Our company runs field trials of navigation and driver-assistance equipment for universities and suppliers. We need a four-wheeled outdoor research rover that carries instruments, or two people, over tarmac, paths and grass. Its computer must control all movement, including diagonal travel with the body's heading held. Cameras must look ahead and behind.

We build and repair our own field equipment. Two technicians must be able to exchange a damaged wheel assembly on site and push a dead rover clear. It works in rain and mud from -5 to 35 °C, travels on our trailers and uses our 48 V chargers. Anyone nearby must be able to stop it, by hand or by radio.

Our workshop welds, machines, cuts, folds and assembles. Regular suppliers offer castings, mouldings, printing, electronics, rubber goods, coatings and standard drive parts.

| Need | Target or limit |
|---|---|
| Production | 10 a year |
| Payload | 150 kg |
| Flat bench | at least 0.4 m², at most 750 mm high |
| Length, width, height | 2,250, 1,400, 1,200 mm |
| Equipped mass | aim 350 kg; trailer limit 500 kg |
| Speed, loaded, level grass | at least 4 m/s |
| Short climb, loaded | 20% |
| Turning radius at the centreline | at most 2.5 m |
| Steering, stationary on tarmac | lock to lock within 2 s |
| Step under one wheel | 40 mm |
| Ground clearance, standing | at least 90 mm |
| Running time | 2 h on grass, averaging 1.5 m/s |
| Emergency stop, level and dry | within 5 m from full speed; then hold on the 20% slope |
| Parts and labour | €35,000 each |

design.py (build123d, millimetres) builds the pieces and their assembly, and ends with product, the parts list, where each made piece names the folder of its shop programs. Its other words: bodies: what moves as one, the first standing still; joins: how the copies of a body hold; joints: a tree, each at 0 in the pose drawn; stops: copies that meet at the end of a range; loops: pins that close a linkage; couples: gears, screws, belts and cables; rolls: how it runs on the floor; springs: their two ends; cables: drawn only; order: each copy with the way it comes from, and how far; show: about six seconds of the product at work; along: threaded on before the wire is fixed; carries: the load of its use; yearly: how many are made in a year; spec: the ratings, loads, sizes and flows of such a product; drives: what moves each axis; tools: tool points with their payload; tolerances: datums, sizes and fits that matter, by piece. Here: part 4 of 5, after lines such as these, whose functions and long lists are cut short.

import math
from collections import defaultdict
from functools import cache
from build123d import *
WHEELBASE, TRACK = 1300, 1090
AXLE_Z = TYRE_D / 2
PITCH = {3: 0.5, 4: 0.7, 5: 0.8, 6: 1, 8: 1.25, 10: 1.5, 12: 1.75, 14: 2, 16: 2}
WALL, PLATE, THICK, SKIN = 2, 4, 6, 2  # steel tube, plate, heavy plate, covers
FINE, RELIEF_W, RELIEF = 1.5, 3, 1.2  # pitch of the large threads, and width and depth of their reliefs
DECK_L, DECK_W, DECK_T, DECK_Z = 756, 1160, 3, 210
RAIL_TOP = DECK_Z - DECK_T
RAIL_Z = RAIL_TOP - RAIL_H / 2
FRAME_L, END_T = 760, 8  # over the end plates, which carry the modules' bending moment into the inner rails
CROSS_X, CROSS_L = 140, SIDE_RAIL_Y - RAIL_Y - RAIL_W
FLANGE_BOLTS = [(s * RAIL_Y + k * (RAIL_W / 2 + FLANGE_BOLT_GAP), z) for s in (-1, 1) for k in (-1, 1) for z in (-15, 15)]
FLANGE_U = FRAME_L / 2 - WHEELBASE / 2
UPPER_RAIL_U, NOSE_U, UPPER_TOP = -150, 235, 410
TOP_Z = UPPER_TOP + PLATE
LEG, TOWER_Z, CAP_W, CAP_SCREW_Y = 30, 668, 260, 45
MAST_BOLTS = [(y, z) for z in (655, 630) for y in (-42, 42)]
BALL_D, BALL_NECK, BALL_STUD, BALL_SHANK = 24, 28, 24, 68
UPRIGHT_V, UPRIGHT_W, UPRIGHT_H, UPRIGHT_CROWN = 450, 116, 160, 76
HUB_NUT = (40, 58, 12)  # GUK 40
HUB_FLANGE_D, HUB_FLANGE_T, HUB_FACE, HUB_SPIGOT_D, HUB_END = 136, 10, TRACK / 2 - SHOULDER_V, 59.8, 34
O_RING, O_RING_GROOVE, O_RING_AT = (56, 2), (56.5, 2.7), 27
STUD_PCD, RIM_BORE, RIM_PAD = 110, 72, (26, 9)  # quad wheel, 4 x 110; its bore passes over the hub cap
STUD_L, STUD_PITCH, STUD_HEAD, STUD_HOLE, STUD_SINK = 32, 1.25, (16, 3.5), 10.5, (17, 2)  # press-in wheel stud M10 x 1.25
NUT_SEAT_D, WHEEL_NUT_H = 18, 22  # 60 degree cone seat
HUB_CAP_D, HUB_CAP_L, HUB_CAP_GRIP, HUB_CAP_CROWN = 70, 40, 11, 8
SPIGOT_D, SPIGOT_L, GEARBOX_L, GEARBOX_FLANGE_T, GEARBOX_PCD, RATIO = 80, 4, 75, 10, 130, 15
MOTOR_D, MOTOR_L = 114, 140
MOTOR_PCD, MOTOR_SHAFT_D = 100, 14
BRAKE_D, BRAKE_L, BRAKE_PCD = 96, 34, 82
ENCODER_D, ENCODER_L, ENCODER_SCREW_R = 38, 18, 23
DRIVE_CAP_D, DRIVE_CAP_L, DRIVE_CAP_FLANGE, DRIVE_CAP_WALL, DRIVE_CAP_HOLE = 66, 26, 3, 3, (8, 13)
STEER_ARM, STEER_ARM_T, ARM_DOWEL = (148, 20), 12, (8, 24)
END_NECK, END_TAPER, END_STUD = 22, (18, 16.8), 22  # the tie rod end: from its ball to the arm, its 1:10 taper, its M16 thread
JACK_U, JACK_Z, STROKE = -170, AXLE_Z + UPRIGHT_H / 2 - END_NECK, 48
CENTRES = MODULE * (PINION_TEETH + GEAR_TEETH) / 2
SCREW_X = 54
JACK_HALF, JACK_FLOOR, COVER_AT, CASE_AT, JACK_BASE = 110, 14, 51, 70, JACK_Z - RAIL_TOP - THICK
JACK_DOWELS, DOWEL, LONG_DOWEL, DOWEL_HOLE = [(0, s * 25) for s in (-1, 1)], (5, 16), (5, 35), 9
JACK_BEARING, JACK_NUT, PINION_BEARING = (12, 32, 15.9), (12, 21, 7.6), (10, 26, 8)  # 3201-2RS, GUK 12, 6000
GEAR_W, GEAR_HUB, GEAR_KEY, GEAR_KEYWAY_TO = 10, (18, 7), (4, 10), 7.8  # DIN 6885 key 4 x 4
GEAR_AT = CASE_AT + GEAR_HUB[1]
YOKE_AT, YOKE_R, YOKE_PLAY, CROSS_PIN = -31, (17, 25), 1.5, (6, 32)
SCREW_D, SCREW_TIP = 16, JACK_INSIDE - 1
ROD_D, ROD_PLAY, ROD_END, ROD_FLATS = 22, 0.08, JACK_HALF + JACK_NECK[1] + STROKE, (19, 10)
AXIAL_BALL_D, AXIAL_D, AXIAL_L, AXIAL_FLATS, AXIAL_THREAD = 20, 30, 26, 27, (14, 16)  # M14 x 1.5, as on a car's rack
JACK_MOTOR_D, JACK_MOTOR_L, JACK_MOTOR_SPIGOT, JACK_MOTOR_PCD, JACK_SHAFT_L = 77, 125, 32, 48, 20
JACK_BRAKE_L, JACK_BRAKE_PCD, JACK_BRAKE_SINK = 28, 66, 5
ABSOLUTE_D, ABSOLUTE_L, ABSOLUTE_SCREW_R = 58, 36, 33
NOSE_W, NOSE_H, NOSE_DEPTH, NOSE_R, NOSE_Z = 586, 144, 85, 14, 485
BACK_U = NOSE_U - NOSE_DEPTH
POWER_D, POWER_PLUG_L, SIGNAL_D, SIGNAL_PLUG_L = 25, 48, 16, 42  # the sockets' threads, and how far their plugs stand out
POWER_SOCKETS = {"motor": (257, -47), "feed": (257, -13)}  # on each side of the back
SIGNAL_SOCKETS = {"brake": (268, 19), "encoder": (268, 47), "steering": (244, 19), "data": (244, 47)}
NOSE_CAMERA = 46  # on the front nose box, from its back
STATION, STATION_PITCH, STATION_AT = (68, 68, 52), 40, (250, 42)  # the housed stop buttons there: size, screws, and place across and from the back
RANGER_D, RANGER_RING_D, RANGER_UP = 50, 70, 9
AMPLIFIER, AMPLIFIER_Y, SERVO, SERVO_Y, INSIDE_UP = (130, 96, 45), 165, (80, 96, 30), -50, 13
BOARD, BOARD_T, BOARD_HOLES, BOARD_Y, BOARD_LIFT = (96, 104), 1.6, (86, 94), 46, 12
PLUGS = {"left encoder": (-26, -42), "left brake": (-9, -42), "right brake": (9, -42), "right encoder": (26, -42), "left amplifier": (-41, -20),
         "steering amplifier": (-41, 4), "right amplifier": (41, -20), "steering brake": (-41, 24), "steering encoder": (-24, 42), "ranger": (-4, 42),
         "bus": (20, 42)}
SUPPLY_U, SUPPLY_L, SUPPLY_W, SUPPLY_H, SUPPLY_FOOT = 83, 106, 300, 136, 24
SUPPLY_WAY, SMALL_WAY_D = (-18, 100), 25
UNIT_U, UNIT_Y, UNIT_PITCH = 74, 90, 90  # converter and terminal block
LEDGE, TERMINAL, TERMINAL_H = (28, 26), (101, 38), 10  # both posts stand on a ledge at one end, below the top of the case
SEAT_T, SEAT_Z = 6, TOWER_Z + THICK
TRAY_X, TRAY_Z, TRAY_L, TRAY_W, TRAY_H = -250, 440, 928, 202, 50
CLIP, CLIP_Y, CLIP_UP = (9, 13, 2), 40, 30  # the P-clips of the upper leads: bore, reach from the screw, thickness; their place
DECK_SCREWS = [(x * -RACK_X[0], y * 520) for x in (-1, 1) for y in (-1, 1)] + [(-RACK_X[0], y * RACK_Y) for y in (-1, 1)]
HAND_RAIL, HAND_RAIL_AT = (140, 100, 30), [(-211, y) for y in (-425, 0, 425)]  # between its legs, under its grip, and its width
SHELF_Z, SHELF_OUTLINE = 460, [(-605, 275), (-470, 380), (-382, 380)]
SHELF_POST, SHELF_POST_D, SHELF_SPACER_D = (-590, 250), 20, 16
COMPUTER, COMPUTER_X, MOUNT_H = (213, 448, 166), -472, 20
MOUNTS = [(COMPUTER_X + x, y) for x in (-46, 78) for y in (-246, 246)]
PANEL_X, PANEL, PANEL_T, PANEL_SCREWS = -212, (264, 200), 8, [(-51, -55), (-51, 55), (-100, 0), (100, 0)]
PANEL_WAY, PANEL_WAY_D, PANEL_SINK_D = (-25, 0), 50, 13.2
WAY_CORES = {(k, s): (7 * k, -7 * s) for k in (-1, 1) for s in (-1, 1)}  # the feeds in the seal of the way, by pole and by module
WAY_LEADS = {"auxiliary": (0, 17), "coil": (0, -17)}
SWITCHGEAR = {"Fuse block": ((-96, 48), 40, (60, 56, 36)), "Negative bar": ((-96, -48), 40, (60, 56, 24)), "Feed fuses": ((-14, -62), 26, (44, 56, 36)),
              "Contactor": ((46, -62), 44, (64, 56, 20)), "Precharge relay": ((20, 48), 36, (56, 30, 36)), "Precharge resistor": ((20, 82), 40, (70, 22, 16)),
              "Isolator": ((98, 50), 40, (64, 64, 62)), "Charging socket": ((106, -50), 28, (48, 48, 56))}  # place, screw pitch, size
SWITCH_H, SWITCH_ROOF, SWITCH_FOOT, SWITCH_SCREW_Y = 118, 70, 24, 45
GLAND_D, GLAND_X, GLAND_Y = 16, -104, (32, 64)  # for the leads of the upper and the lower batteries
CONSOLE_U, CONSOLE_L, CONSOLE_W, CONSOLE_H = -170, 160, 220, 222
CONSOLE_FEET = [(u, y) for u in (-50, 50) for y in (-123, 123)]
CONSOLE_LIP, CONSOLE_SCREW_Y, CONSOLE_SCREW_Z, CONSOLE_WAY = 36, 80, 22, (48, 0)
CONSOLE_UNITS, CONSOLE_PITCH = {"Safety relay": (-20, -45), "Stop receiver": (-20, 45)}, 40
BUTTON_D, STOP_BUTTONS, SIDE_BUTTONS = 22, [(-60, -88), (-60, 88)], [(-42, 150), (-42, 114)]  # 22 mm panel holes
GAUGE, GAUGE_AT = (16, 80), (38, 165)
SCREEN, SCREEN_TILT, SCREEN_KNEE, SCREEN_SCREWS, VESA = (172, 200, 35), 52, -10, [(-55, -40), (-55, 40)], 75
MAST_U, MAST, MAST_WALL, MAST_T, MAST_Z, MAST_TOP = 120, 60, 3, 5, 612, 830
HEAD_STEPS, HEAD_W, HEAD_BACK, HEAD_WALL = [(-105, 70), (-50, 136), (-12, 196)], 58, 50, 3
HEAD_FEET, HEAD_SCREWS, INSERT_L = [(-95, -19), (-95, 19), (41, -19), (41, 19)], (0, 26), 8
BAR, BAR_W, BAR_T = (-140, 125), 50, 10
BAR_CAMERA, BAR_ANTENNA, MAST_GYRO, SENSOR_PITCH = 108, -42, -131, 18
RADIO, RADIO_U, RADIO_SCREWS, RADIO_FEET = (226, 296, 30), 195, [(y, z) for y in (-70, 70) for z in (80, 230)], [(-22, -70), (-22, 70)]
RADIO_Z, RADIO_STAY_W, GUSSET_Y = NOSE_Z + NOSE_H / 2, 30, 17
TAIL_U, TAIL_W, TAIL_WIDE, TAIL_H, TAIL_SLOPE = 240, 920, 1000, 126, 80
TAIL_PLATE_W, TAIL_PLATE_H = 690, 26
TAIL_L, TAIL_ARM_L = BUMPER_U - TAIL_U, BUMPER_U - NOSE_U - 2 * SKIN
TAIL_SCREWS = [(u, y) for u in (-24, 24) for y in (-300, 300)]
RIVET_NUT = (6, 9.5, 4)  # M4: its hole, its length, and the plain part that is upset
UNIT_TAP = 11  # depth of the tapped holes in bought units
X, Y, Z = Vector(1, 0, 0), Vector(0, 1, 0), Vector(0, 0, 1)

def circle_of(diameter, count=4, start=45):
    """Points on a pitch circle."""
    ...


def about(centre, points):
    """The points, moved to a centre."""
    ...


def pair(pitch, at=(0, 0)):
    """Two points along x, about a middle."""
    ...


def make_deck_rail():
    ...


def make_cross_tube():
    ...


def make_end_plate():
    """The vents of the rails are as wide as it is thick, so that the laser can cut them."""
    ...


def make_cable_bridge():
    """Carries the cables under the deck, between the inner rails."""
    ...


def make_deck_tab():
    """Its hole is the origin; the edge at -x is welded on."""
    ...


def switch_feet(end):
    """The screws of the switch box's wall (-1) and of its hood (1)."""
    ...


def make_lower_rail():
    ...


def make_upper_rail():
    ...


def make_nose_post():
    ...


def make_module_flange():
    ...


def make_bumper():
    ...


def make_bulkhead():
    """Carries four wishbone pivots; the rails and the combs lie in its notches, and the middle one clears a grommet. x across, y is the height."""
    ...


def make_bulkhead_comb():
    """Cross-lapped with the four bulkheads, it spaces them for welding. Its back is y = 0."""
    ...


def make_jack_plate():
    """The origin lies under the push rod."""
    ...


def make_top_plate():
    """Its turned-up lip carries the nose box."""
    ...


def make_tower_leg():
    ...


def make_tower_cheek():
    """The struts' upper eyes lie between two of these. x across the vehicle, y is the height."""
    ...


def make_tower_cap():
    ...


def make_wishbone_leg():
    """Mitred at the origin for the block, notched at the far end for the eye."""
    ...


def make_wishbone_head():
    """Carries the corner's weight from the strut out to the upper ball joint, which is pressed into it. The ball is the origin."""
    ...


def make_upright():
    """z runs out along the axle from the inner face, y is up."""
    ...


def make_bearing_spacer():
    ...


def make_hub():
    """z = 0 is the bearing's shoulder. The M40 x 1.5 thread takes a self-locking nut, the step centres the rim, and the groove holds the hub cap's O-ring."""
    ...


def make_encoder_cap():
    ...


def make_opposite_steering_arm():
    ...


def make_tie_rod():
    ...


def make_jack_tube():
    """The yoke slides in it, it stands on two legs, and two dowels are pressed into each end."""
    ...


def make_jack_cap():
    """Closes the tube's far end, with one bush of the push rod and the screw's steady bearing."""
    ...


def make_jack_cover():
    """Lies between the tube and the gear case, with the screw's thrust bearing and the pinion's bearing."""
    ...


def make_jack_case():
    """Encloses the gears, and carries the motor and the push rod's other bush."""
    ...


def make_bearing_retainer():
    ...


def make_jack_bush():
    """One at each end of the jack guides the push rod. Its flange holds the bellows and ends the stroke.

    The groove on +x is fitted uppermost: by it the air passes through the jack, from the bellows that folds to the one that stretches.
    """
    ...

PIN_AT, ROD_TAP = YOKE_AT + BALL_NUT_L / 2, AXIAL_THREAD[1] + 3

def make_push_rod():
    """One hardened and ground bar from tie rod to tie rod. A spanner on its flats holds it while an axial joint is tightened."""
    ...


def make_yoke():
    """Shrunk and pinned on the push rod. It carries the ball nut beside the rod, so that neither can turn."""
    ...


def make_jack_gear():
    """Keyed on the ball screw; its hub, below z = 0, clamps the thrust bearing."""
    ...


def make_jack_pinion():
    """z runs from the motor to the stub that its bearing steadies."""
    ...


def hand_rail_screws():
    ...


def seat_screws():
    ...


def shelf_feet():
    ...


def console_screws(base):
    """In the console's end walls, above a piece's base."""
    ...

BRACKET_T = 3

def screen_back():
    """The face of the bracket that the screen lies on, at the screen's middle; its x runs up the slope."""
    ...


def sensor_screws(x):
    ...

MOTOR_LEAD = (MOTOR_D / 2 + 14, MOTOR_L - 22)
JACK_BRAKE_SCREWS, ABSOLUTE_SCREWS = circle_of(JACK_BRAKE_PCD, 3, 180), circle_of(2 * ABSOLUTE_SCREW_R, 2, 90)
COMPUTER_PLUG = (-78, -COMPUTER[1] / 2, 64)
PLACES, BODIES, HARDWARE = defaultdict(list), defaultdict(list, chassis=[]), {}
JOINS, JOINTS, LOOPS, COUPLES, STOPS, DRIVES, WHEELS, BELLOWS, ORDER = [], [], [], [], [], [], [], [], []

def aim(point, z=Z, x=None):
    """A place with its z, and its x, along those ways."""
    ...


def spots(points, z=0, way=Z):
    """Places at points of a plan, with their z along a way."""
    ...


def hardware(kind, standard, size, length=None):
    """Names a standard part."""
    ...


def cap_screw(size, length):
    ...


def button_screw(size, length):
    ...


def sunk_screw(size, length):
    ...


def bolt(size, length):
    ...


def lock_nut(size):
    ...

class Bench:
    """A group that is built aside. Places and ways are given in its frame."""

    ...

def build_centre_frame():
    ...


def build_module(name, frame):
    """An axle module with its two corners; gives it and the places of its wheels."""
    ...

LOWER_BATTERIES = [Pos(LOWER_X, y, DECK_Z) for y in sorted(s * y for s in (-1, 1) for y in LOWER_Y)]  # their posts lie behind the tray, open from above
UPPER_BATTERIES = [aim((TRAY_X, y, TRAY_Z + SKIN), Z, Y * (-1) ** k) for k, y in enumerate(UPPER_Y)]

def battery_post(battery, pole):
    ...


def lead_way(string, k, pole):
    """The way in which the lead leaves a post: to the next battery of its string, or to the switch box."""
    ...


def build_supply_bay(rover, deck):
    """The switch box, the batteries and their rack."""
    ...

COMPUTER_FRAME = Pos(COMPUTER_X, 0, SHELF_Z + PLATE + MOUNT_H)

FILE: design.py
def build_computer(rover):
    shelf, deck = Bench("shelf"), SHELF_Z + PLATE
    shelf.put("Shelf", Pos(0, 0, SHELF_Z))
    posts = [(SHELF_POST[0], s * SHELF_POST[1]) for s in (-1, 1)]
    shelf.put("Shelf post", spots(posts, deck))
    shelf.screw(cap_screw(6, 16), spots(posts, SHELF_Z, -Z))
    shelf.put("Rubber mount", spots(MOUNTS, deck))
    shelf.screw(lock_nut(6), spots(MOUNTS, SHELF_Z, -Z))
    rover.put("Shelf spacer", spots(shelf_feet(), TOP_Z))
    rover.take(shelf, Z, 260)
    rover.screw(cap_screw(4, 55), spots(shelf_feet(), deck))
    rover.unit([("Computer", COMPUTER_FRAME, None), ("Computer plug", COMPUTER_FRAME * aim(COMPUTER_PLUG, -Y), None)], Z, 220)
    rover.screw(button_screw(6, 12), spots(MOUNTS, deck + MOUNT_H + 3), travel=220)


REAR, FRONT = Pos(WHEELBASE / 2, 0, 0), Pos(-WHEELBASE / 2, 0, 0) * Rot(0, 0, 180)
CONSOLE_FRAME = REAR * Pos(CONSOLE_U, 0, TOP_Z + PLATE)
MAST_FRAME = REAR * Pos(MAST_U, 0, MAST_TOP + MAST_T)


def build_console(rover):
    base = Bench("console base", CONSOLE_FRAME)
    plate = base.put("Console base", Pos(0, 0, -PLATE))
    base.put("Base grommet", Pos(*CONSOLE_WAY, 0), travel=15, to=plate, how="snap")
    for piece, at in CONSOLE_UNITS.items():
        base.put(piece, Pos(*at, 0))
        base.screw(button_screw(5, 12), spots(pair(CONSOLE_PITCH, at), -PLATE, -Z))
    rover.take(base, Z, 100)
    rover.screw(button_screw(4, 8), [CONSOLE_FRAME * at for at in spots(CONSOLE_FEET)])

    cover = Bench("console cover", CONSOLE_FRAME)
    shell = cover.put("Console shell", Pos())
    lid = cover.put("Console lid", Pos(), X, 180, to=shell)
    cover.put(hardware("Clinch nut", "CLINCH", 5), spots(SCREEN_SCREWS, CONSOLE_H - SKIN, -Z), travel=10, to=lid, how="press")
    cover.put("Small grommet", Pos(*CONSOLE_WAY, CONSOLE_H), travel=15, to=lid, how="snap")
    cover.put("Charge gauge", aim((-CONSOLE_L / 2, *GAUGE_AT), -X), travel=25, to=shell, how="snap")
    buttons = [("Stop button", Pos(*at, CONSOLE_H)) for at in STOP_BUTTONS]
    buttons += [(piece, aim((x, -CONSOLE_W / 2, z), -Y)) for piece, (x, z) in zip(("Key switch", "Reset button"), SIDE_BUTTONS)]
    for piece, place in buttons:
        cover.put(piece, place, travel=50)
        cover.put("Panel nut", place * aim((0, 0, -SKIN), -Z), travel=45)
    screen, back = Bench("screen", CONSOLE_FRAME * Pos(0, 0, CONSOLE_H)), screen_back()
    screen.put("Screen bracket", Pos())
    screen.unit([("Screen", back.location, None), ("Screen glass", back.location, None)], back.z_dir, 30)
    screen.screw(button_screw(4, 10), [back.location * at for at in spots(circle_of(VESA * math.sqrt(2)), -BRACKET_T, -Z)])
    cover.take(screen, Z, 60)
    cover.screw(button_screw(5, 10), spots(SCREEN_SCREWS, CONSOLE_H + BRACKET_T))
    rover.take(cover, Z, 280)
    rover.screw(button_screw(4, 10), [CONSOLE_FRAME * aim((s * CONSOLE_L / 2, y, z), X * s) for s in (-1, 1) for y, z in console_screws(0)])

def build_mast(rover):
    mast = Bench("mast", MAST_FRAME)
    foot_at, high = Pos(0, 0, MAST_Z - MAST_TOP - MAST_T), HEAD_STEPS[-1][1]
    tube = mast.put("Mast", foot_at)
    foot = mast.put("Mast foot", foot_at, -Z, 70, to=tube)
    mast.put("Mast gusset", [foot_at * aim((0, y, 0), -Y) for y in (-GUSSET_Y, GUSSET_Y + MAST_T)], Z, 70, to=[tube, foot])
    upper = RADIO_SCREWS[-1][1]
    mast.put("Radio stay", foot_at * Pos(MAST / 2, 0, RADIO_Z + upper - MAST_Z), X, 30, to=tube)
    mast.put("Mast plate", Pos(0, 0, -MAST_T), to=tube)
    head = Bench("mast head", MAST_FRAME)
    shell = head.put("Mast head", Pos())
    inserts = spots(HEAD_FEET, 0, -Z) + spots([(x, 0) for x in HEAD_SCREWS], high)
    head.put(hardware("Insert", "INSERT", 4, INSERT_L), inserts, travel=15, to=shell, how="press")  # set with heat
    bar = Bench("sensor bar", MAST_FRAME * Pos(0, 0, high))
    bar.put("Sensor bar", Pos())
    bar.put("Camera", aim((BAR_CAMERA, 0, BAR_T), Z, -X))
    bar.put("Antenna", Pos(BAR_ANTENNA, 0, BAR_T))
    bar.screw(cap_screw(4, 16), spots(sensor_screws(BAR_CAMERA) + sensor_screws(BAR_ANTENNA), 0, -Z))
    head.take(bar, Z, 30)
    head.screw(cap_screw(4, 16), spots([(x, 0) for x in HEAD_SCREWS], high + BAR_T))
    mast.put("Inertial unit", aim((MAST_GYRO, 0, -MAST_T), -Z))
    mast.screw(cap_screw(4, 12), spots(sensor_screws(MAST_GYRO)))
    mast.take(head, Z, 40)
    mast.screw(cap_screw(4, 12), spots(HEAD_FEET, -MAST_T, -Z))
    rover.take(mast, X, 60)
    for y, z in MAST_BOLTS:
        rover.put(lock_nut(6), REAR * aim((LEG / 2, y, z), -X), -Z, z - TOWER_Z + 83)
    rover.screw(cap_screw(6, 20), [REAR * aim((LEG / 2 + PLATE + MAST_T, y, z), X) for y, z in MAST_BOLTS])

    radio = Bench("radio", REAR * Pos(RADIO_U, 0, RADIO_Z))
    radio.put("Radio bracket", Pos())
    radio.put("Radio", aim((0, 0, 0), X, Y))
    radio.screw(button_screw(5, 10), [aim((-BRACKET_T, y, z), -X) for y, z in RADIO_SCREWS if z != upper])
    rover.take(radio, X, 80)
    rover.screw(button_screw(5, 12), [radio.frame * aim((-2 * BRACKET_T, y, z), -X) for y, z in RADIO_SCREWS if z == upper])
    rover.screw(button_screw(5, 10), [radio.frame * at for at in spots(RADIO_FEET, BRACKET_T)])

    tail = Bench("tail plate", REAR * Pos(TAIL_U + TAIL_L / 2, 0, UPPER_TOP + SKIN + TAIL_PLATE_H))
    plate = tail.put("Tail plate", Pos())
    tail.put(hardware("Standoff", "STANDOFF", 5, TAIL_PLATE_H), spots(TAIL_SCREWS, 0, -Z), Z, 35, to=plate, how="press")
    rover.take(tail, X, 130)
    rover.screw(button_screw(5, 10), [tail.frame * at for at in spots(TAIL_SCREWS, -TAIL_PLATE_H - SKIN, -Z)])


def build_rover():
    rover, hubs = Bench("rover"), []
    rover.take(build_centre_frame(), Z, 0)
    for name, frame, way in (("front", FRONT, -X), ("rear", REAR, X)):
        module, wheels = build_module(name, frame)
        rover.take(module, way, 100)
        rover.screw(bolt(10, 20), [frame * aim((FLANGE_U - END_T, y, RAIL_Z + z), -X) for y, z in FLANGE_BOLTS])
        hubs += wheels
    sheet = Bench("deck")
    deck = sheet.put("Deck", Pos(0, 0, RAIL_TOP))
    sheet.put(hardware("Clinch nut", "CLINCH", 5), spots(about((PANEL_X, 0), switch_feet(-1) + switch_feet(1)), RAIL_TOP, -Z), travel=10, to=deck, how="press")
    rover.take(sheet, Z, 60)
    rover.screw(button_screw(6, 20), spots(DECK_SCREWS, DECK_Z))
    rover.screw(lock_nut(6), spots(DECK_SCREWS, RAIL_TOP - THICK, -Z))
    build_supply_bay(rover, deck)
    build_computer(rover)
    build_console(rover)
    build_mast(rover)
    seat = Bench("seat")
    plate = seat.put("Red plate", Pos(0, 0, SEAT_Z))
    seat.put(hardware("Clinch nut", "CLINCH", 6), spots(hand_rail_screws(), SEAT_Z, -Z), travel=10, to=plate, how="press")
    rover.take(seat, Z, 60)
    rover.screw(sunk_screw(6, 16), spots(seat_screws(), SEAT_Z + SEAT_T))
    rover.put("Hand rail", spots(HAND_RAIL_AT, SEAT_Z + SEAT_T))
    rover.screw(cap_screw(6, 20), spots(hand_rail_screws(), SEAT_Z + SEAT_T + THICK))
    for name, place in hubs:
        body = f"{name} wheel"
        ring = rover.put("O-ring", place * Pos(0, 0, O_RING_AT + O_RING_GROOVE[1] / 2 - HUB_FACE), travel=20, body=body)
        rover.put("Hub cap", place * Pos(0, 0, HUB_END - HUB_CAP_GRIP - HUB_FACE), travel=30, body=body, to=ring, how="press")
        WHEELS.append([body, rover.unit([("Rim", place, body), ("Tyre", place, body)], Plane(place).z_dir, 140)[1]])
        rover.screw("Wheel nut", [place * at for at in spots(circle_of(STUD_PCD), RIM_PAD[1])], body)
    ORDER.extend(rover.steps)


build_rover()


# ---------------------------------------------------------------- cables
# 48 V, 110 A rated and 260 A peak: two strings of four batteries (110 Ah) -> fuse block (150 A a string) -> isolator (300 A) -> contactor
#   (300 A) -> feed fuses (150 A a module), joined by flexible busbars of 50 mm2 -> 25 mm2 feeds under the deck -> each module's terminal
#   block (200 A). There each amplifier has a fuse and a lead of its own: 60 A and 2 x 6 mm2 for a wheel (25 A, 60 A peak), 15 A and
#   2 x 1.5 mm2 for the steering (set to 5 A, 10 A peak). All return to the negative bar. The charging socket hangs on the fuse block (40 A).
# Precharge: the safety relay starts the timer relay, which puts the 22 ohm resistor across the contactor for 2 s, closes the contactor, and
#   takes the resistor out again. With the stop loop open both are open, and nothing reaches the amplifiers.
# 48 V auxiliary: isolator -> fuse block (10 A) -> front terminal block -> bus cable -> rear terminal block. It feeds both converters and
#   the gauge, so that the safety relay is live while the contactor is open.
# 24 V, 8 A a module: converter -> terminal block (5 A a branch) -> axle board (2.5 A with its three brakes), computer (2.5 A), radio, safety
#   relay, stop receiver; the screen takes it from the computer.
# 5 V and 3.3 V, 0.5 A: on each axle board, for its controller and three encoders. The mast's sensors take 5 V from the screen's hub,
#   and the front camera from the computer.
# Wheel motors: wheel amplifiers, 2 x 6 mm2. Jack motors: steering amplifiers, 2 x 1.5 mm2, in one cable with the jack brake's cores.
# Wheel brakes and jack brake: the board's switches Q1 to Q3, each with a 26 V clamp, so that they close in about 30 ms.
# Wheel encoders, steering encoder, ranger and the three amplifiers' commands: the board's plugs. CAN: boards and computer, by the bus cable.
# Stop loop: the console's two stop buttons, the key switch, the radio receiver and, through the terminal blocks and the bus cable, the two
#   stop buttons on the front nose box, in series on the safety relay. One of its contacts feeds the timer relay
#   and the contactor's coil; two more close, through the terminal blocks, the loop that feeds each board's brakes. That loop, led through the
#   switches of the release levers, gates the amplifiers' enable in hardware. The reset button sets the relay again, unless the contactor's
#   mirror contact shows it welded.
# Battery leads and feeds are single cores; every other cable holds all the cores of its circuit. Each cable of a drive ends in a keyed plug
#   of its own on the nose box, so that a corner or a jack comes off with its leads. Lugs and ties are left out

CABLES = []
DARK, PALE, PLUS = "black rubber", "#b9b9b4 plastic", "#7a1818 plastic"


def stops(frame, *points):
    """Points (place, way[, body]) of a cable, given in a frame."""
    bench = Bench("", frame)
    return [[p[2] if len(p) > 2 else "chassis", bench.point(Vector(p[0])), bench.way(Vector(p[1]).normalized())] for p in points]


def backward(run):
    return [[body, place, [-v + 0.0 for v in way]] for body, place, way in reversed(run)]


def cable(d, finish, *runs):
    CABLES.append({"d": d, "finish": finish, "through": [stop for run in runs for stop in run]})


def plug(name):
    return (BACK_U + BOARD_LIFT + BOARD_T, BOARD_Y + PLUGS[name][0], NOSE_Z + INSIDE_UP + PLUGS[name][1])


def terminal(size, y, k):
    """The top of an amplifier's terminal."""
    return (BACK_U + PLATE + 22, y + (k - 2.5) * (size[0] - 16) / 6, NOSE_Z + INSIDE_UP + 9 - size[1] / 2)


def socket_at(side, name):
    y, z = (POWER_SOCKETS | SIGNAL_SOCKETS)[name]
    return side * y, NOSE_Z + z


def into_socket(side, name):
    """Inside the nose box."""
    return ((BACK_U + 8, *socket_at(side, name)), -X)


def out_of_plug(side, name):
    return ((BACK_U - (POWER_PLUG_L if name in POWER_SOCKETS else SIGNAL_PLUG_L), *socket_at(side, name)), -X)


def out_of_supply(side, along=0, up=0):
    u, z = SUPPLY_U + SUPPLY_WAY[0] + along, TOP_Z + SUPPLY_WAY[1] + up
    return [((u, side * (SUPPLY_W / 2 - 8), z), Y * side), ((u, side * (SUPPLY_W / 2 + 6), z), Y * side)]


def on_block(u, y):
    return ((UNIT_U + u, UNIT_Y + y, TOP_Z + 42), Z)


def from_block(side, start, along, up):
    """From a terminal out through a side of the supply hood; to the far side it passes over the converter."""
    way = out_of_supply(side, along, up)
    return [on_block(*start), *[((way[0][0][0], UNIT_Y + start[1] - 55, way[0][0][2]), -Y)] * (side < 0), *way]


def wire_module(name, frame):
    front = BACK_U + 64  # cables cross the nose box in front of the amplifiers
    lead = lambda d, finish, *points: cable(d, finish, stops(frame, *points))
    for s, hand in ((-1, "left"), (1, "right")):
        side = {"left": "right", "right": "left"}[hand] if name == "front" else hand
        upright, y = f"{name} {side} upright", s * AMPLIFIER_Y
        motor_v = UPRIGHT_V - GEARBOX_L - MOTOR_LEAD[1]
        brake_v = UPRIGHT_V - GEARBOX_L - MOTOR_L - BRAKE_L
        lead(9, DARK, (terminal(AMPLIFIER, y, 2.5 + 0.5 * s), X), ((front - 2, s * 214, 444), Y * s), into_socket(s, "motor"))
        lead(12, DARK, out_of_plug(s, "motor"), ((60, s * 302, 430), (0, s, -0.3)), ((118, s * 352, 388), (1, 0, -0.7)), ((172, s * 305, 290), (0, -0.6 * s, -1)),
             ((MOTOR_LEAD[0] + 30, s * motor_v, AXLE_Z), -X, upright), ((MOTOR_LEAD[0], s * motor_v, AXLE_Z), -X, upright))
        for part, d, k, radius, v in (("brake", 5, -1, BRAKE_D / 2, brake_v + 17), ("encoder", 4, 1, ENCODER_D / 2, brake_v - DRIVE_CAP_HOLE[1])):
            lead(d, PALE, (plug(f"{hand} {part}"), X), ((front - 12, BOARD_Y + s * 50, 452 + 4 * k), Y * s),
                 ((front, s * 215, 500 + 14 * k), (0, s, 0.2)), into_socket(s, part))
            lead(d, PALE, out_of_plug(s, part), ((82 - 3 * k, s * 298, 505 + 12 * k), (0, s, -0.6)), ((132, s * (322 + 5 * k), 432), (1, 0, -1.3)),
                 ((180, s * (255 - 10 * k), 335), (0.1, -s, -1)), ((radius + 65, s * v, AXLE_Z), -X, upright), ((radius, s * v, AXLE_Z), -X, upright))
        cable(12, DARK, stops(frame, *from_block(s, (-9, 6 * s), 0, -6.5)), backward(stops(frame, out_of_plug(s, "feed"), ((64, s * 215, 486), (0, -s, 0.45)))))
        lead(9, DARK, (terminal(AMPLIFIER, y, 2.5 - 0.5 * s), X), ((front + 6, s * 205, 466), Y * s), into_socket(s, "feed"))
        lead(3, PALE, (plug(f"{hand} amplifier"), X), ((front - 8, BOARD_Y + s * 62, 460), Y * s), *[((front - 6, -85, 456), -Y)] * (s < 0),
             (terminal(AMPLIFIER, y, 2.5 - 2.5 * s), -X))
    lead(3, PALE, (plug("steering amplifier"), X), ((front - 20, -8, 478), (0, -0.5, -1)), (terminal(SERVO, SERVO_Y, 5), -X))
    lead(3, DARK, (plug("ranger"), X), ((front - 30, 14, NOSE_Z + RANGER_UP + 18), (0, -1, -1.5)), ((NOSE_U - 26, 0, NOSE_Z + RANGER_UP), X))
    for part, d, finish, start, way, inside, lane in (("steering", 7, DARK, (4, -22), (-6, 6), terminal(SERVO, SERVO_Y, 0), 492),
                                                      ("data", 6, PALE, (16, -22), (2, 8), plug("bus"), 540)):
        cable(d, finish, stops(frame, *from_block(-1, start, *way)), backward(stops(frame, out_of_plug(-1, part), ((72, -208, socket_at(-1, part)[1] + 2), Y))))
        lead(5, finish, (inside, X), ((front + 8, inside[1] - 50, lane), -Y), ((front + 4, -205, socket_at(-1, part)[1]), -Y), into_socket(-1, part))
    lead(6, DARK, on_block(12, -32), ((UNIT_U + 12, 0, TOP_Z + 80), -Y), ((UNIT_U + 12, 30 - UNIT_Y, TOP_Z + 42), -Z))

    for start, d, part, lane in ((terminal(SERVO, SERVO_Y, 2), 5, "steering", 456), (plug("steering brake"), 4, "steering", 530),
                                 (plug("steering encoder"), 4, "data", 546)):
        lead(d, DARK, (start, X), ((front + 8, start[1] + 50, lane), Y), ((front + 8, 200, socket_at(1, part)[1] + 6), Y), into_socket(1, part))
    motor_u, crown, tail = JACK_U - SCREW_X, JACK_Z + CENTRES, JACK_HALF + JACK_MOTOR_L
    for part, d, k, y, radius in (("steering", 7, -1, tail - 30, JACK_MOTOR_D / 2), ("data", 4, 1, tail + JACK_BRAKE_L + 24, ABSOLUTE_D / 2)):
        lead(d, DARK, out_of_plug(1, part), ((50, 238 + 6 * k, 492 + 14 * k), (-1, 0, -0.7)), ((-45, 222 + 6 * k, 436), (-1, 0, -0.15)), ((-165, y, 426), -X),
             ((motor_u, y, crown + radius), -Z))
    flank = motor_u + JACK_MOTOR_D / 2
    lead(4, DARK, ((flank, tail - 20, crown), X), ((flank + 16, tail - 4, crown), Y), ((flank, tail + 12, crown), -X))


def under_module(frame, y, z, u):
    """From the centre frame through the flange to a place between the bulkheads."""
    return stops(frame, ((FLANGE_U - 16, y, RAIL_Z + z), X), ((FLANGE_U + 20, y, RAIL_Z + z), X), ((u, y, RAIL_Z + z), X))


def up_to_block(frame, du, y, end):
    u = UNIT_U - 10 + du
    return stops(frame, ((u, y, 260), Z), ((u, y, TOP_Z - 12), Z), ((u, y, TOP_Z + 30), Z), ((u + 4, (UNIT_Y + end[1] + y) / 2, TOP_Z + 84), Y), (on_block(*end)[0], -Z))


def gear_at(piece, x=0, y=0, z=None):
    """A point on the top of a unit of the switch box, or at that height on it."""
    at, _, size = SWITCHGEAR[piece]
    return Vector(PANEL_X + at[0] + x, at[1] + y, DECK_Z + PANEL_T + (size[2] if z is None else z))


def down_the_way(x, y):
    """Through the seal in the switch box's floor."""
    return [((PANEL_X + PANEL_WAY[0] + x, PANEL_WAY[1] + y, z), -Z) for z in (DECK_Z + PANEL_T + 12, DECK_Z - 2)]


def wire_power():
    lead = lambda d, finish, *points: cable(d, finish, stops(Location(), *points))

    def post(string, k, pole):
        way = lead_way(string, k, pole)
        return battery_post(string[k], pole) + Z * (TERMINAL_H / 2) + way * 9, way

    for string in (LOWER_BATTERIES, UPPER_BATTERIES):
        for k in range(len(string) - 1):
            (a, out), (b, back) = post(string, k, 1), post(string, k + 1, -1)
            behind = [((-140, y, a.Z), Y) for y in (a.Y + 50, b.Y - 50)] if out == X else []
            lead(9, DARK, (a, out), *behind, (b, -back))
    clip, roof = TRAY_X + TRAY_W / 2 + CLIP[0] / 2 + CLIP[2], DECK_Z + SWITCH_H
    for s, colour, piece in ((-1, DARK, "Negative bar"), (1, PLUS, "Fuse block")):
        x, k = PANEL_X + GLAND_X, 3 * (s > 0)
        inward = lambda y: [((x + 45, s * y, roof + 70), -X), ((x, s * y, roof + 26), -Z), ((x, s * y, gear_at(piece).Z), -Z)]
        low, high = post(LOWER_BATTERIES, k, s), post(UPPER_BATTERIES, k, s)
        over = low[0].Z + 15
        lead(9, colour, low, (low[0] + low[1] * 8, low[1]), ((low[0].X, s * 350, over), Y * -s), ((low[0].X, s * 110, over), Y * -s),
             ((low[0].X - 45, s * GLAND_Y[1], over), -X), *inward(GLAND_Y[1]))
        lead(9, colour, high, ((-175, high[0].Y, high[0].Z), X), ((-131, s * 200, 604), Y * -s), ((-135, s * 85, 600), Y * -s),
             *[((clip, s * CLIP_Y, z), -Z) for z in (555, TRAY_Z + CLIP_UP, TRAY_Z + 4)], ((clip - 36, s * 36, TRAY_Z - 32), -X), *inward(GLAND_Y[0]))

    def arch(d, finish, a, b, high):
        """A lead from the top of one unit over to the top of another."""
        middle = (a + b) / 2
        lead(d, finish, (a, Z), ((middle.X, middle.Y, DECK_Z + PANEL_T + high), ((b - a).X, (b - a).Y, 0)), (b, -Z))

    coil = lambda x, y: gear_at("Contactor", x, y, 64)
    arch(10, PLUS, gear_at("Fuse block", 20, -14), gear_at("Isolator", -18, 4), 98)
    arch(10, PLUS, gear_at("Isolator", 6, -20), coil(12, 0), 102)
    arch(10, PLUS, coil(-12, -6), gear_at("Feed fuses", -8, -16), 92)
    arch(4, PLUS, gear_at("Isolator", 0, 22), gear_at("Fuse block", 20, 20), 90)
    arch(4, PLUS, gear_at("Isolator", -24, -14), gear_at("Precharge relay", 16, -6), 78)
    arch(3, PLUS, gear_at("Precharge relay", -18, 6), gear_at("Precharge resistor", -26, 0), 52)
    arch(3, PLUS, gear_at("Precharge resistor", 28, 0), coil(-10, 14), 86)
    arch(3, DARK, gear_at("Precharge relay", 0, -8), gear_at("Contactor", -27, 23), 70)
    for piece, finish, s in (("Fuse block", PLUS, 1), ("Negative bar", DARK, -1)):
        lead(5, finish, (gear_at("Charging socket", -8, 12 * s), Z), ((PANEL_X + 50, 20 * s - 24, roof - 6), -X),
             ((PANEL_X - 35, 54 * s, roof - 14), -X), (gear_at(piece, 20, 5 * s), -Z))

    for frame, s in ((FRONT, -1), (REAR, 1)):
        for k, colour, start in ((1, PLUS, gear_at("Feed fuses", 8 * s, 6)), (-1, DARK, gear_at("Negative bar", 20, 10 * s + 10))):
            way = down_the_way(*WAY_CORES[k, s])
            apex = (start + Vector(way[0][0])) / 2
            cable(9, colour, stops(Location(), (start, Z), ((apex.X, apex.Y, start.Z + 34), (way[0][0][0] - start.X, way[0][0][1] - start.Y, 0)), *way,
                                   ((PANEL_X + PANEL_WAY[0] + 52 * s, 6 * k, RAIL_Z - 5), X * s)),
                  under_module(frame, 6 * k * s, -5, 0), up_to_block(frame, 4, 6 * k * s, (-16 + 8 * (k * s + 1), 22)))
    cable(5, DARK, stops(Location(), (gear_at("Fuse block", 24, -24), Z), ((PANEL_X - 46, 20, DECK_Z + 66), X), *down_the_way(*WAY_LEADS["auxiliary"])),
          under_module(FRONT, 7.5, 5, -10), up_to_block(FRONT, -6, 7, (-20, -10)))
    cable(7, PALE, backward(up_to_block(FRONT, -7, 0, (-20, -24))), backward(under_module(FRONT, 0, 9, -10)),
          under_module(REAR, 0, 9, -10), up_to_block(REAR, -7, 0, (-20, -24)))


def wire_console():
    here, way_u = Location(), CONSOLE_U + CONSOLE_WAY[0]
    relay = lambda x, y: ((CONSOLE_UNITS["Safety relay"][0] + x, CONSOLE_UNITS["Safety relay"][1] + y, 96), -Z)
    rise = lambda frame, y, du=0: stops(frame, ((way_u + du, y, 240), Z), ((way_u + du, y, TOP_Z - 10), Z), ((way_u + du, y, TOP_Z + 30), Z))
    to_relay = lambda y: stops(CONSOLE_FRAME, ((CONSOLE_WAY[0] - 4, -12, 105), Z), relay(30, y))
    cable(5, DARK, stops(here, (gear_at("Precharge relay", -20, -8), Z), ((PANEL_X - 10, 10, DECK_Z + 84), (-0.4, -1, 0)), *down_the_way(*WAY_LEADS["coil"]),
                         ((-CROSS_X - 40, -7.5, RAIL_Z + 5), X)), under_module(REAR, -7.5, 5, way_u - 45), rise(REAR, -6), to_relay(-12))
    cable(6, PALE, backward(up_to_block(REAR, -6, 7, (-20, -10))), stops(REAR, ((0, 7, 215), -X), ((-70, 7, 215), -X)), rise(REAR, 0, 6), to_relay(8))
    screen = CONSOLE_FRAME * Pos(0, 0, CONSOLE_H) * screen_back().location
    cable(6, DARK, stops(FRONT, ((way_u, -8, SHELF_Z + PLATE + MOUNT_H), -Z), ((way_u, -8, 240), -Z)), backward(under_module(FRONT, -7.5, 5, way_u - 45)),
          under_module(REAR, 7.5, 5, way_u - 45), rise(REAR, 6), stops(CONSOLE_FRAME, ((CONSOLE_WAY[0], 0, CONSOLE_H - 20), Z), ((CONSOLE_WAY[0], 0, CONSOLE_H + 8), Z)),
          stops(screen, ((40, 76, -30), Z), ((40, 76, 0), Z)))
    cable(5, DARK, stops(COMPUTER_FRAME, (Vector(COMPUTER_PLUG) - Y * 24, -Y), ((COMPUTER_PLUG[0] - 4, -286, 30), -Z),
                         ((COMPUTER_PLUG[0] - 40, -318, -12), (-1, 0, -0.6)), ((-190, -270, -30), (-1, 0.8, 0.1))),
          backward(stops(FRONT, *from_block(1, (14, 28), 0, 7), ((52, 200, 505), (-0.4, 1, -0.6)))))
    for at, k in zip(STOP_BUTTONS, (-1, 1)):
        cable(3, DARK, stops(CONSOLE_FRAME, ((*at, CONSOLE_H - 40), -Z), ((at[0] + 4, at[1] * 0.6, CONSOLE_H - 70), (0.2, -k, -0.8)), relay(-32, 14 * k)))
    for (x, z), k in zip(SIDE_BUTTONS, (0, 1)):
        cable(3, DARK, stops(CONSOLE_FRAME, ((x, 40 - CONSOLE_W / 2, z), Y), relay(-22, 14 - 16 * k)))
    cable(3, DARK, stops(CONSOLE_FRAME, ((14 - CONSOLE_L / 2, *GAUGE_AT), X), relay(-10, 10)))
    cable(3, DARK, stops(CONSOLE_FRAME, ((*CONSOLE_UNITS["Stop receiver"], 70), Z), ((-14, 5, 125), -Y), relay(10, 14)))

    hub = lambda y: stops(screen, ((SCREEN[0] / 2 + 25, y, 14), -X), ((SCREEN[0] / 2, y, 14), -X))
    bar, hole = HEAD_STEPS[-1][1] + BAR_T, HEAD_STEPS[0][1] / 2
    cable(5, "white plastic", stops(MAST_FRAME, ((BAR_ANTENNA - 30, 0, bar + 8), -X), ((BAR[0], 0, bar + 5), (-1, 0, -0.1)), ((-235, 22, 130), (-0.3, 0.1, -1)),
                                    ((-238, 36, 50), -Z)), stops(screen, ((SCREEN[0] / 2, 45, 24), (-1, 0, -0.6))))
    cable(5, DARK, stops(MAST_FRAME, ((BAR_CAMERA, -16, bar + 20), -Y), ((BAR_CAMERA - 20, -42, bar - 20), -Z), ((108, -10, 90), -Z), ((HEAD_BACK + 10, 0, hole), -X),
                         ((HEAD_STEPS[0][0] - 8, 0, hole), -X), ((-150, -40, 30), (-1, -0.5, 0))), hub(-50))
    lid, behind, inner = NOSE_Z + NOSE_H / 2, BACK_U + STATION_AT[1] - STATION[1] / 2, STATION_AT[0] - STATION[0] / 2
    cable(4, DARK, stops(FRONT, ((BACK_U + NOSE_CAMERA - 16, 0, lid + 17), -X)), stops(COMPUTER_FRAME, ((-COMPUTER[0] / 2, 11, 90), X)))
    cable(4, DARK, stops(FRONT, ((behind + 8, -inner, lid + 4), Y), ((behind + 8, inner, lid + 4), Y)))
    cable(4, DARK, stops(FRONT, ((behind, 20 - STATION_AT[0], lid + 26), -X), ((SUPPLY_U + 10, -190, 552), (-0.6, 0, -1))),
          backward(stops(FRONT, *from_block(-1, (16, -6), 8, 3))))
    cable(4, DARK, stops(MAST_FRAME, ((MAST_GYRO, -24, -24), -Y), ((MAST_GYRO - 24, -72, 5), (-0.6, -0.3, 1))), hub(-80))
    cable(5, DARK, stops(REAR, ((RADIO_U + 15, -RADIO[0] / 2, 600), -Y), ((RADIO_U - 30, -165, 590), -X), ((SUPPLY_U + 10, -190, 552), (-0.6, 0, -1))),
          backward(stops(REAR, *from_block(-1, (16, -6), 8, 3))))


wire_module("front", FRONT)
wire_module("rear", REAR)
wire_power()
wire_console()


# ---------------------------------------------------------------- what each piece is

S235, S355, SHEET_ALU, BAR_ALU, TUBE_ALU = "mild steel S235", "structural steel S355", "aluminium 5052-H32", "aluminium 6061-T6", "aluminium 6063-T6"
BLACK, GREY, RED = "#18181a paint", "#a2a2a4 paint", "#e31b36 paint"


def made(material, finish, *names, **more):
    return {name: {"folder": name.lower().replace(" ", "_"), "material": material, "finish": finish, **more} for name in names}


def bought(name, material, finish, grams, threads=()):
    return {"bought": name, "material": material, "finish": finish, "grams": grams, **({"threads": list(threads)} if threads else {})}


def thread(size, start, end, male=False, pitch=None):
    return {"male": male, "d": size, "pitch": pitch or PITCH[size], "from": list(start), "to": list(end)}


def taps(points, size, start=0, depth=UNIT_TAP):
    return [thread(size, (x, y, start), (x, y, start + depth)) for x, y in points]


WHEEL = "12 inch disc wheel 4 x 110, bore 72, cone seats, with 120/65-12 tyre"
# Strut force is 1.5 times a wheel's sprung load: the air is set to 0.8 kN behind, and in front to 1.3 kN empty or 2.1 kN with the payload.
STRUT = "oleo-pneumatic spring and damper strut with bump buffer, 360 between eyes, 0.5 to 2.5 kN by its air pressure"
BALL_JOINT, LOAD_JOINT = "booted ball joint, M16 stud 10.9, M16 shank", "booted press-in load-carrying ball joint 36, M16 stud 10.9"
ROD_END_JOINT, AXIAL_JOINT = "booted tie rod end, 1:10 taper stud 18, M16 shank", "sealed axial tie rod ball joint, M14 x 1.5 to the rack, M16 stud"
GEARBOX = "planetary gearbox 115, two stages, 15:1, 120 N m"
MOTOR, JACK_MOTOR = "DC motor 48 V 1000 W 3000 rpm, brushed", "DC motor 48 V 250 W 3000 rpm, brushed"
BRAKE = "spring-applied brake 8 N m, 24 V 20 W, with latching hand release and its switch"
JACK_BRAKE = "spring-applied brake 1.5 N m, 24 V 11 W, with latching hand release and its switch"
ENCODER, ABSOLUTE = "incremental encoder 500 lines, 5 V, hollow shaft 10", "multi-turn absolute encoder 13 bit SSI, 5 V, hollow shaft 10"
BALL_SCREW = "ball screw 16 x 5 with flange nut, ends turned 10 and 12"
STOP_STATION = "housed mushroom stop button, 2 NC, 24 V, IP66"
PC, DISPLAY, RANGER = "industrial computer 24 V 60 W with CAN, fanless", "touch screen 8 inch 24 V 12 W", "ultrasonic ranger M50 24 V 1 W"
HUB_RACE, THRUST_RACE = "double-row angular-contact ball bearing 3208-2RS 40 x 80 x 30.2", "double-row angular-contact ball bearing 3201-2RS 12 x 32 x 15.9"
ABS_, STEEL, ALU = "ABS", "steel", "aluminium"

PIECES = {
    **made(S355, BLACK, "Deck rail", "Cross tube", "End plate", "Deck tab", "Cable bridge", "Lower rail", "Upper rail", "Nose post", "Module flange",
           "Bumper", "Bulkhead", "Bulkhead comb", "Jack plate", "Tower leg", "Tower cheek", "Tower cap", "Tail arm", "Wishbone leg", "Pivot eye",
           "Wishbone block", "Wishbone head", "Strut lug", "Steering arm", "Opposite steering arm", "Tie rod"),
    **made(S235, BLACK, "Top plate", "Tail bumper", "Rack post", "Post plug", "Tray bearer", "Rack rail", "Battery band", "Battery tray", "Battery clamp",
           "Hand rail"),
    **made(S235, "#b9a58a paint", "Nose rest"),
    **made("stainless steel 304", "stainless steel", "Stay", "Pivot sleeve", "Pivot shim"),
    **made("alloy steel 42CrMo4", "blackened steel", "Jack gear", "Jack pinion"),
    **made("hardened shaft steel", "steel", "Push rod",
           threads=[thread(AXIAL_THREAD[0], (0, 0, s * ROD_END), (0, 0, s * (ROD_END - ROD_TAP)), pitch=FINE) for s in (-1, 1)]),
    **made("aluminium 7075-T6", "aluminium", "Yoke"),
    **made("alloy steel 42CrMo4", "zinc steel", "Hub"),
    **made(S355, "blackened steel", "Bearing retainer"),
    **made("phosphor bronze", "bronze", "Jack bush"),
    **made("acetal (POM)", "black plastic", "Pivot bush", "Hub cap"),
    **made(BAR_ALU, "aluminium", "Upright", "Bearing spacer", "Shelf spacer", "Sensor bar"),
    **made(BAR_ALU, "#2b2c30 paint", "Jack case", "Jack cover", "Jack cap", "Jack tube", "Shelf post"),
    **made(BAR_ALU, "#4d6484 paint", "Encoder cap"),
    **made(SHEET_ALU, "aluminium", "Deck"),
    **made(SHEET_ALU, GREY, "Nose back", "Nose wrap", "Nose lid", "Nose floor", "Radio lid", "Supply hood", "Supply side", "Hatch lid", "Console base",
           "Console shell", "Console lid"),
    **made("rubber EPDM", "black rubber", "Hatch gasket"),
    **made(SHEET_ALU, BLACK, "Shelf", "Screen bracket", "Radio bracket", "Switch wall", "Switch hood", "Switch end"),
    **made(SHEET_ALU, "#55585a paint", "Mast foot", "Mast gusset", "Mast plate", "Radio stay"),
    **made(TUBE_ALU, "#55585a paint", "Mast"),
    **made(SHEET_ALU, RED, "Red plate"),
    **made(SHEET_ALU, "#6e2f3a paint", "Tail plate"),
    **made("phenolic laminate", "#5a3a22 plastic", "Switch panel"),
    **made("PA12", "black plastic", "Mast head"),
    **made("FR4", "green plastic", "Axle board"),
    **HARDWARE,
    **{name: {"bought": "ISO2338 {}x{}".format(*pin)}
       for name, pin in (("Dowel", DOWEL), ("Long dowel", LONG_DOWEL), ("Cross pin", CROSS_PIN), ("Arm dowel", ARM_DOWEL))},
    "O-ring": {"bought": "ORING {}x{}".format(*O_RING), "material": "rubber NBR", "finish": "black rubber"},
    "Rivet nut": bought("blind rivet nut M4, small head, for 0.5 to 3", STEEL, "zinc steel", 1, taps([(0, 0)], 4, -RIVET_NUT[2], RIVET_NUT[2] - RIVET_NUT[1])),
    "Steady bearing outer": {"bought": "BEARING 6000"},
    "Steady bearing inner": {"bought": "BEARING 6000"},
    "Hub bearing outer": bought(HUB_RACE, STEEL, "steel", 400),
    "Hub bearing inner": bought(HUB_RACE, STEEL, "steel", 210),
    "Thrust bearing outer": bought(THRUST_RACE, STEEL, "steel", 40),
    "Thrust bearing inner": bought(THRUST_RACE, STEEL, "steel", 18),
    "Hub nut": bought("self-locking slotted nut GUK M40 x 1.5", STEEL, "zinc steel", 100, [thread(HUB_NUT[0], (0, 0, 0), (0, 0, HUB_NUT[2]), pitch=FINE)]),
    "Gear nut": bought("self-locking slotted nut GUK M12 x 1", STEEL, "zinc steel", 10, [thread(JACK_NUT[0], (0, 0, 0), (0, 0, JACK_NUT[2]), pitch=1)]),
    "Gear key": bought("parallel key DIN 6885 A 4 x 4 x 10", STEEL, "steel", 1),
    "Grease nipple": bought("grease nipple DIN 71412 M6", STEEL, "zinc steel", 3, [thread(6, (0, 0, 0), (0, 0, -5.5), True)]),
    "Circlip": bought("circlip DIN 471 36", "spring steel", "blackened steel", 5) | {"flexible": True},
    "Wheel stud": bought("knurled press-in wheel stud M10 x 1.25 x 32, 10.9", STEEL, "zinc steel", 25,
                         [thread(10, (0, 0, -STUD_L), (0, 0, STUD_SINK[1] - HUB_FLANGE_T), True, STUD_PITCH)]),
    "Wheel nut": bought("closed wheel nut M10 x 1.25, 60 degree cone, class 10", STEEL, "chrome", 25,
                        [thread(10, (0, 0, -5), (0, 0, WHEEL_NUT_H - 4), pitch=STUD_PITCH)]),
    "Rim": bought(WHEEL, ALU, "#c9d0d8 paint", 2900),
    "Tyre": bought(WHEEL, "rubber NR", "#2e2d2d rubber", 3400),
    "Strut body": bought(STRUT, ALU, "chrome", 700),
    "Strut rod": bought(STRUT, STEEL, "chrome", 500),
    "Ball joint housing": bought(BALL_JOINT, STEEL, "blackened steel", 210, [thread(16, (BALL_SHANK, 0, 0), (25, 0, 0), True)]),
    "Ball joint stud": bought(BALL_JOINT, STEEL, "blackened steel", 125, [thread(16, (0, 0, -BALL_NECK), (0, 0, -BALL_NECK - BALL_STUD), True)]),
    "Load joint housing": bought(LOAD_JOINT, STEEL, "blackened steel", 170),
    "Load joint stud": bought(LOAD_JOINT, STEEL, "blackened steel", 180, [thread(16, (0, 0, -BALL_NECK), (0, 0, -BALL_NECK - STEER_ARM_T - BALL_STUD), True)]),
    "Rod end housing": bought(ROD_END_JOINT, STEEL, "blackened steel", 210, [thread(16, (BALL_SHANK, 0, 0), (25, 0, 0), True)]),
    "Rod end stud": bought(ROD_END_JOINT, STEEL, "blackened steel", 130,
                           [thread(16, (0, 0, 1 - END_NECK - STEER_ARM_T), (0, 0, -END_NECK - STEER_ARM_T - END_STUD), True)]),
    "Axial joint socket": bought(AXIAL_JOINT, STEEL, "blackened steel", 150, [thread(AXIAL_THREAD[0], (0, 0, -AXIAL_L), (0, 0, -AXIAL_L - AXIAL_THREAD[1]), True, FINE)]),
    "Axial joint stud": bought(AXIAL_JOINT, STEEL, "blackened steel", 115, [thread(16, (0, 0, 28), (0, 0, BALL_SHANK), True)]),
    "Gearbox case": bought(GEARBOX, ALU, "#7d8890 paint", 2300, taps(circle_of(MOTOR_PCD), 6, GEARBOX_L, -20)),
    "Gearbox output": bought(GEARBOX, STEEL, "steel", 1400),
    "Gearbox input": bought(GEARBOX, STEEL, "steel", 200),
    "Motor stator": bought(MOTOR, STEEL, "#9a8a58 paint", 4200, taps(circle_of(BRAKE_PCD, 3, 180), 5, MOTOR_L, -UNIT_TAP)),
    "Motor rotor": bought(MOTOR, STEEL, "copper", 2400),
    "Brake magnet": bought(BRAKE, STEEL, "zinc steel", 900, taps(pair(2 * ENCODER_SCREW_R), 3, BRAKE_L, -7)),
    "Brake armature": bought(BRAKE, STEEL, "steel", 130),
    "Brake coil": bought(BRAKE, "copper", "copper", 110),
    "Brake disc": bought(BRAKE, STEEL, "#6b5a2a plastic", 110),
    "Brake lever": bought(BRAKE, STEEL, "zinc steel", 50),
    "Jack brake": bought(JACK_BRAKE, STEEL, "zinc steel", 520, taps(ABSOLUTE_SCREWS, 3, JACK_BRAKE_L, -7)),
    "Jack brake disc": bought(JACK_BRAKE, STEEL, "#6b5a2a plastic", 45),
    "Jack brake lever": bought(JACK_BRAKE, STEEL, "zinc steel", 45),
    "Wheel encoder": bought(ENCODER, ALU, "black plastic", 50),
    "Wheel encoder disc": bought(ENCODER, ALU, "aluminium", 8),
    "Jack stator": bought(JACK_MOTOR, STEEL, BLACK, 1800, taps(circle_of(JACK_MOTOR_PCD), 5, 0, UNIT_TAP + 1) + taps(JACK_BRAKE_SCREWS, 4, JACK_MOTOR_L, -UNIT_TAP)),
    "Jack rotor": bought(JACK_MOTOR, STEEL, "copper", 900),
    "Steering encoder": bought(ABSOLUTE, ALU, "#3a3c40 paint", 230),
    "Steering encoder disc": bought(ABSOLUTE, ALU, "aluminium", 15),
    "Ball screw": bought(BALL_SCREW, "hardened shaft steel", "steel", 260, [thread(JACK_NUT[0], (0, 0, SCREW_TIP), (0, 0, GEAR_AT + GEAR_W - 1.5), True, 1)]),
    "Ball nut": bought(BALL_SCREW, "bearing steel 100Cr6", "steel", 190),
    "Bellows": bought("steering bellows 38 / 30, 38 to 140 long, with two ear clips", "rubber CR", "black rubber", 35),
    "Nose gasket": bought("self-adhesive closed-cell foam tape 4 x 3", "foam", "black rubber", 2),
    "Switch gasket": bought("self-adhesive closed-cell foam tape 4 x 3", "foam", "black rubber", 1),
    "Nose strip": bought("self-adhesive closed-cell foam tape 10 x 3", "foam", "black rubber", 1),
    "Switch strip": bought("self-adhesive closed-cell foam tape 10 x 3", "foam", "black rubber", 1),
    "Way seal": bought("multi-hole cable seal 50, for 4 x 9 and 2 x 5", "rubber EPDM", "black rubber", 20),
    "Power socket": bought("keyed panel socket IP67, 2 poles, 50 A, 80 A peak, M25", "PA6-GF30 V0", "black plastic", 30,
                           [thread(POWER_D, (0, 0, 0), (0, 0, -8), True, FINE), thread(23, (0, 0, 4), (0, 0, 16), True, 1)]),

    "Power plug": bought("keyed plug IP67, 2 poles, 50 A, 80 A peak, for cable 12", "PA6-GF30 V0", "black plastic", 35, [thread(23, (0, 0, 6), (0, 0, 16), pitch=1)]),
    "Signal socket": bought("M12 panel socket IP67, 12 A, coded for its circuit", "brass", "chrome", 14,
                            [thread(SIGNAL_D, (0, 0, 0), (0, 0, -8), True, FINE), thread(12, (0, 0, 4), (0, 0, 16), True, 1)]),
    "Signal plug": bought("M12 plug IP67, 12 A, coded for its circuit", "TPU", "black plastic", 12, [thread(12, (0, 0, 6), (0, 0, 16), pitch=1)]),
    "Cable clip": bought("P-clip for cable 9, M4", "PA6", "black plastic", 2),
    "Terminal cap": bought("battery terminal cap 18", "rubber EPDM", "black rubber", 3),
    "Battery": bought("sealed lead-acid battery 12 V 55 Ah, recessed end terminals", ABS_, "#9b9ba4 plastic", 17000),
    "Wheel amplifier": bought("servo amplifier 48 V 25 A, 60 A peak", ALU, BLACK, 680, taps(pair(AMPLIFIER[0] - 30), 5)),
    "Steering amplifier": bought("servo amplifier 48 V 8 A, 15 A peak", ALU, BLACK, 280, taps(pair(SERVO[0] - 30), 5)),
    "Converter": bought("isolated DC converter 48 V to 24 V 200 W", ALU, "aluminium", 380),
    "Terminal block": bought("fused terminal block 48 V 200 A, with 2 x 60 A, 15 A and 5 A", "PA6-GF30 V0", "grey plastic", 260),
    **{piece: bought(name, material, finish, grams, taps(pair(SWITCHGEAR[piece][1]), 5)) for piece, name, material, finish, grams in (
        ("Fuse block", "fuse block 58 V, 2 x 150 A, 40 A and 10 A", "PA6-GF30 V0", "black plastic", 240),
        ("Negative bar", "covered busbar 300 A, six studs", "PA6-GF30 V0", "black plastic", 160),
        ("Feed fuses", "fuse block 58 V, 2 x 150 A", "PA6-GF30 V0", "black plastic", 140),
        ("Contactor", "contactor 48 V 300 A with mirror contact, coil 24 V 8 W", "PA6-GF30 V0", "black plastic", 450),
        ("Precharge relay", "precharge timer relay 48 V 10 A, coil 24 V 1 W", "PA6 V0", "grey plastic", 60),
        ("Precharge resistor", "precharge resistor 22 ohm 50 W", ALU, "brass", 40),
        ("Isolator", "battery isolator switch 48 V 300 A", "PA6-GF30 V0", "#8c1c1c plastic", 280),
        ("Charging socket", "charging socket 48 V 50 A, keyed, with sealing cap", "PC V0", "grey plastic", 80))},
    "Safety relay": bought("safety relay 24 V 3 W, two channels, three contacts", "PA6 V0", "yellow plastic", 220, taps(pair(CONSOLE_PITCH), 5)),
    "Stop receiver": bought("radio stop receiver 24 V 2 W", ABS_, "grey plastic", 200, taps(pair(CONSOLE_PITCH), 5)),
    "Stop button": bought("mushroom stop button 22 mm, 2 NC, 24 V", "PA6", "#8c1420 plastic", 45, [thread(BUTTON_D, (0, 0, 0), (0, 0, -14), True, FINE)]),
    "Stop housing": bought(STOP_STATION, "PC V0", "yellow plastic", 180, taps(pair(STATION_PITCH), 5)),
    "Stop knob": bought(STOP_STATION, "PA6", "#8c1420 plastic", 30),
    "Key switch": bought("key switch 22 mm, 24 V", "zinc", "chrome", 60, [thread(BUTTON_D, (0, 0, 0), (0, 0, -14), True, FINE)]),
    "Reset button": bought("push button 22 mm, 24 V", "zinc", "chrome", 40, [thread(BUTTON_D, (0, 0, 0), (0, 0, -14), True, FINE)]),
    "Panel nut": bought("panel nut M22 x 1.5", "brass", "chrome", 10, [thread(BUTTON_D, (0, 0, 0), (0, 0, 6), pitch=FINE)]),
    "Charge gauge": bought("snap-in battery gauge 48 V", ABS_, "#3c3a48 plastic", 25),
    "Computer": bought(PC, ALU, "#d5d9d6 paint", 7000),
    "Computer plug": bought(PC, ALU, "black plastic", 60),
    "Rubber mount": bought("rubber bobbin mount 22 x 20, M6", "rubber NR", "black rubber", 22,
                           [thread(6, (0, 0, 0), (0, 0, -13), True), *taps([(0, 0)], 6, MOUNT_H, -UNIT_TAP)]),
    "Screen": bought(DISPLAY, ALU, "#b4b2b8 paint", 1100, taps(circle_of(VESA * math.sqrt(2)), 4)),
    "Screen glass": bought(DISPLAY, "glass", "#56617a plastic", 90),
    "Ranger": bought(RANGER, "PBT-GF30", "#a2a2a4 plastic", 110, [thread(RANGER_D, (0, 0, -SKIN), (0, 0, 6), True, FINE)]),
    "Ranger ring": bought("ring nut M50 x 1.5", "PA6", "black plastic", 15, [thread(RANGER_D, (0, 0, 0), (0, 0, 7), pitch=FINE)]),
    "Camera": bought("machine vision camera 5 V 2 W with lens", ALU, "black plastic", 90, taps(sensor_screws(0), 4)),
    "Antenna": bought("satellite receiver with antenna 5 V 1 W", "ASA", "white plastic", 80, taps(sensor_screws(0), 4)),
    "Inertial unit": bought("inertial unit 5 V 1 W", ALU, "#1f4f8f paint", 90, taps(sensor_screws(0), 4)),
    "Radio": bought("outdoor radio panel 24 V 8 W", "ASA", "#e6e4dc plastic", 1100, taps(RADIO_SCREWS, 5)),
    "Large grommet": bought("grommet 32 x 4", "rubber EPDM", "black rubber", 5),
    "Flange grommet": bought("grommet 32 x 8", "rubber EPDM", "black rubber", 6),
    "Base grommet": bought("grommet 25 x 4", "rubber EPDM", "black rubber", 3),
    "Cap grommet": bought("grommet 8 x 3", "rubber EPDM", "black rubber", 1),
    "Hood grommet": bought("grommet 32 x 2", "rubber EPDM", "black rubber", 4),
    "Knob grommet": bought("grommet 40 x 2", "rubber EPDM", "black rubber", 5),
    "Small grommet": bought("grommet 25 x 2", "rubber EPDM", "black rubber", 2),
}


if __name__ == "__main__":
    assembly = Compound(children=[
        *[at * make_end_plate() for at in PLACES["End plate"]],  # End plate
        *[at * make_deck_rail() for at in PLACES["Deck rail"]],  # Deck rail
        *[at * make_cross_tube() for at in PLACES["Cross tube"]],  # Cross tube
        *[at * make_deck_tab() for at in PLACES["Deck tab"]],  # Deck tab
        *[at * make_cable_bridge() for at in PLACES["Cable bridge"]],  # Cable bridge
        *[at * make_lower_rail() for at in PLACES["Lower rail"]],  # Lower rail
        *[at * make_bulkhead() for at in PLACES["Bulkhead"]],  # Bulkhead
        *[at * make_bulkhead_comb() for at in PLACES["Bulkhead comb"]],  # Bulkhead comb
        *[at * make_module_flange() for at in PLACES["Module flange"]],  # Module flange
        *[at * make_bumper() for at in PLACES["Bumper"]],  # Bumper
        *[at * make_jack_plate() for at in PLACES["Jack plate"]],  # Jack plate
        *[at * make_nose_post() for at in PLACES["Nose post"]],  # Nose post
        *[at * make_upper_rail() for at in PLACES["Upper rail"]],  # Upper rail
        *[at * make_top_plate() for at in PLACES["Top plate"]],  # Top plate
        *[at * make_tower_leg() for at in PLACES["Tower leg"]],  # Tower leg
        *[at * make_tower_cheek() for at in PLACES["Tower cheek"]],  # Tower cheek
        *[at * make_tower_cap() for at in PLACES["Tower cap"]],  # Tower cap
        *[at * make_push_rod() for at in PLACES["Push rod"]],  # Push rod
        *[at * make_yoke() for at in PLACES["Yoke"]],  # Yoke
        *[at * make_jack_pinion() for at in PLACES["Jack pinion"]],  # Jack pinion
        *[at * make_jack_cover() for at in PLACES["Jack cover"]],  # Jack cover
        *[at * make_bearing_retainer() for at in PLACES["Bearing retainer"]],  # Bearing retainer
        *[at * make_jack_cap() for at in PLACES["Jack cap"]],  # Jack cap
        *[at * make_jack_bush() for at in PLACES["Jack bush"]],  # Jack bush
        *[at * make_jack_case() for at in PLACES["Jack case"]],  # Jack case
        *[at * make_jack_tube() for at in PLACES["Jack tube"]],  # Jack tube
        *[at * make_jack_gear() for at in PLACES["Jack gear"]],  # Jack gear
        *[at * make_tie_rod() for at in PLACES["Tie rod"]],  # Tie rod
        *[at * make_upright() for at in PLACES["Upright"]],  # Upright
        *[at * make_hub() for at in PLACES["Hub"]],  # Hub
        *[at * make_bearing_spacer() for at in PLACES["Bearing spacer"]],  # Bearing spacer
        *[at * make_encoder_cap() for at in PLACES["Encoder cap"]],  # Encoder cap
        *[at * make_opposite_steering_arm() for at in PLACES["Opposite steering arm"]],  # Opposite steering arm
        *[at * make_wishbone_head() for at in PLACES["Wishbone head"]],  # Wishbone head
        *[at * make_wishbone_leg() for at in PLACES["Wishbone leg"]],  # Wishbone leg
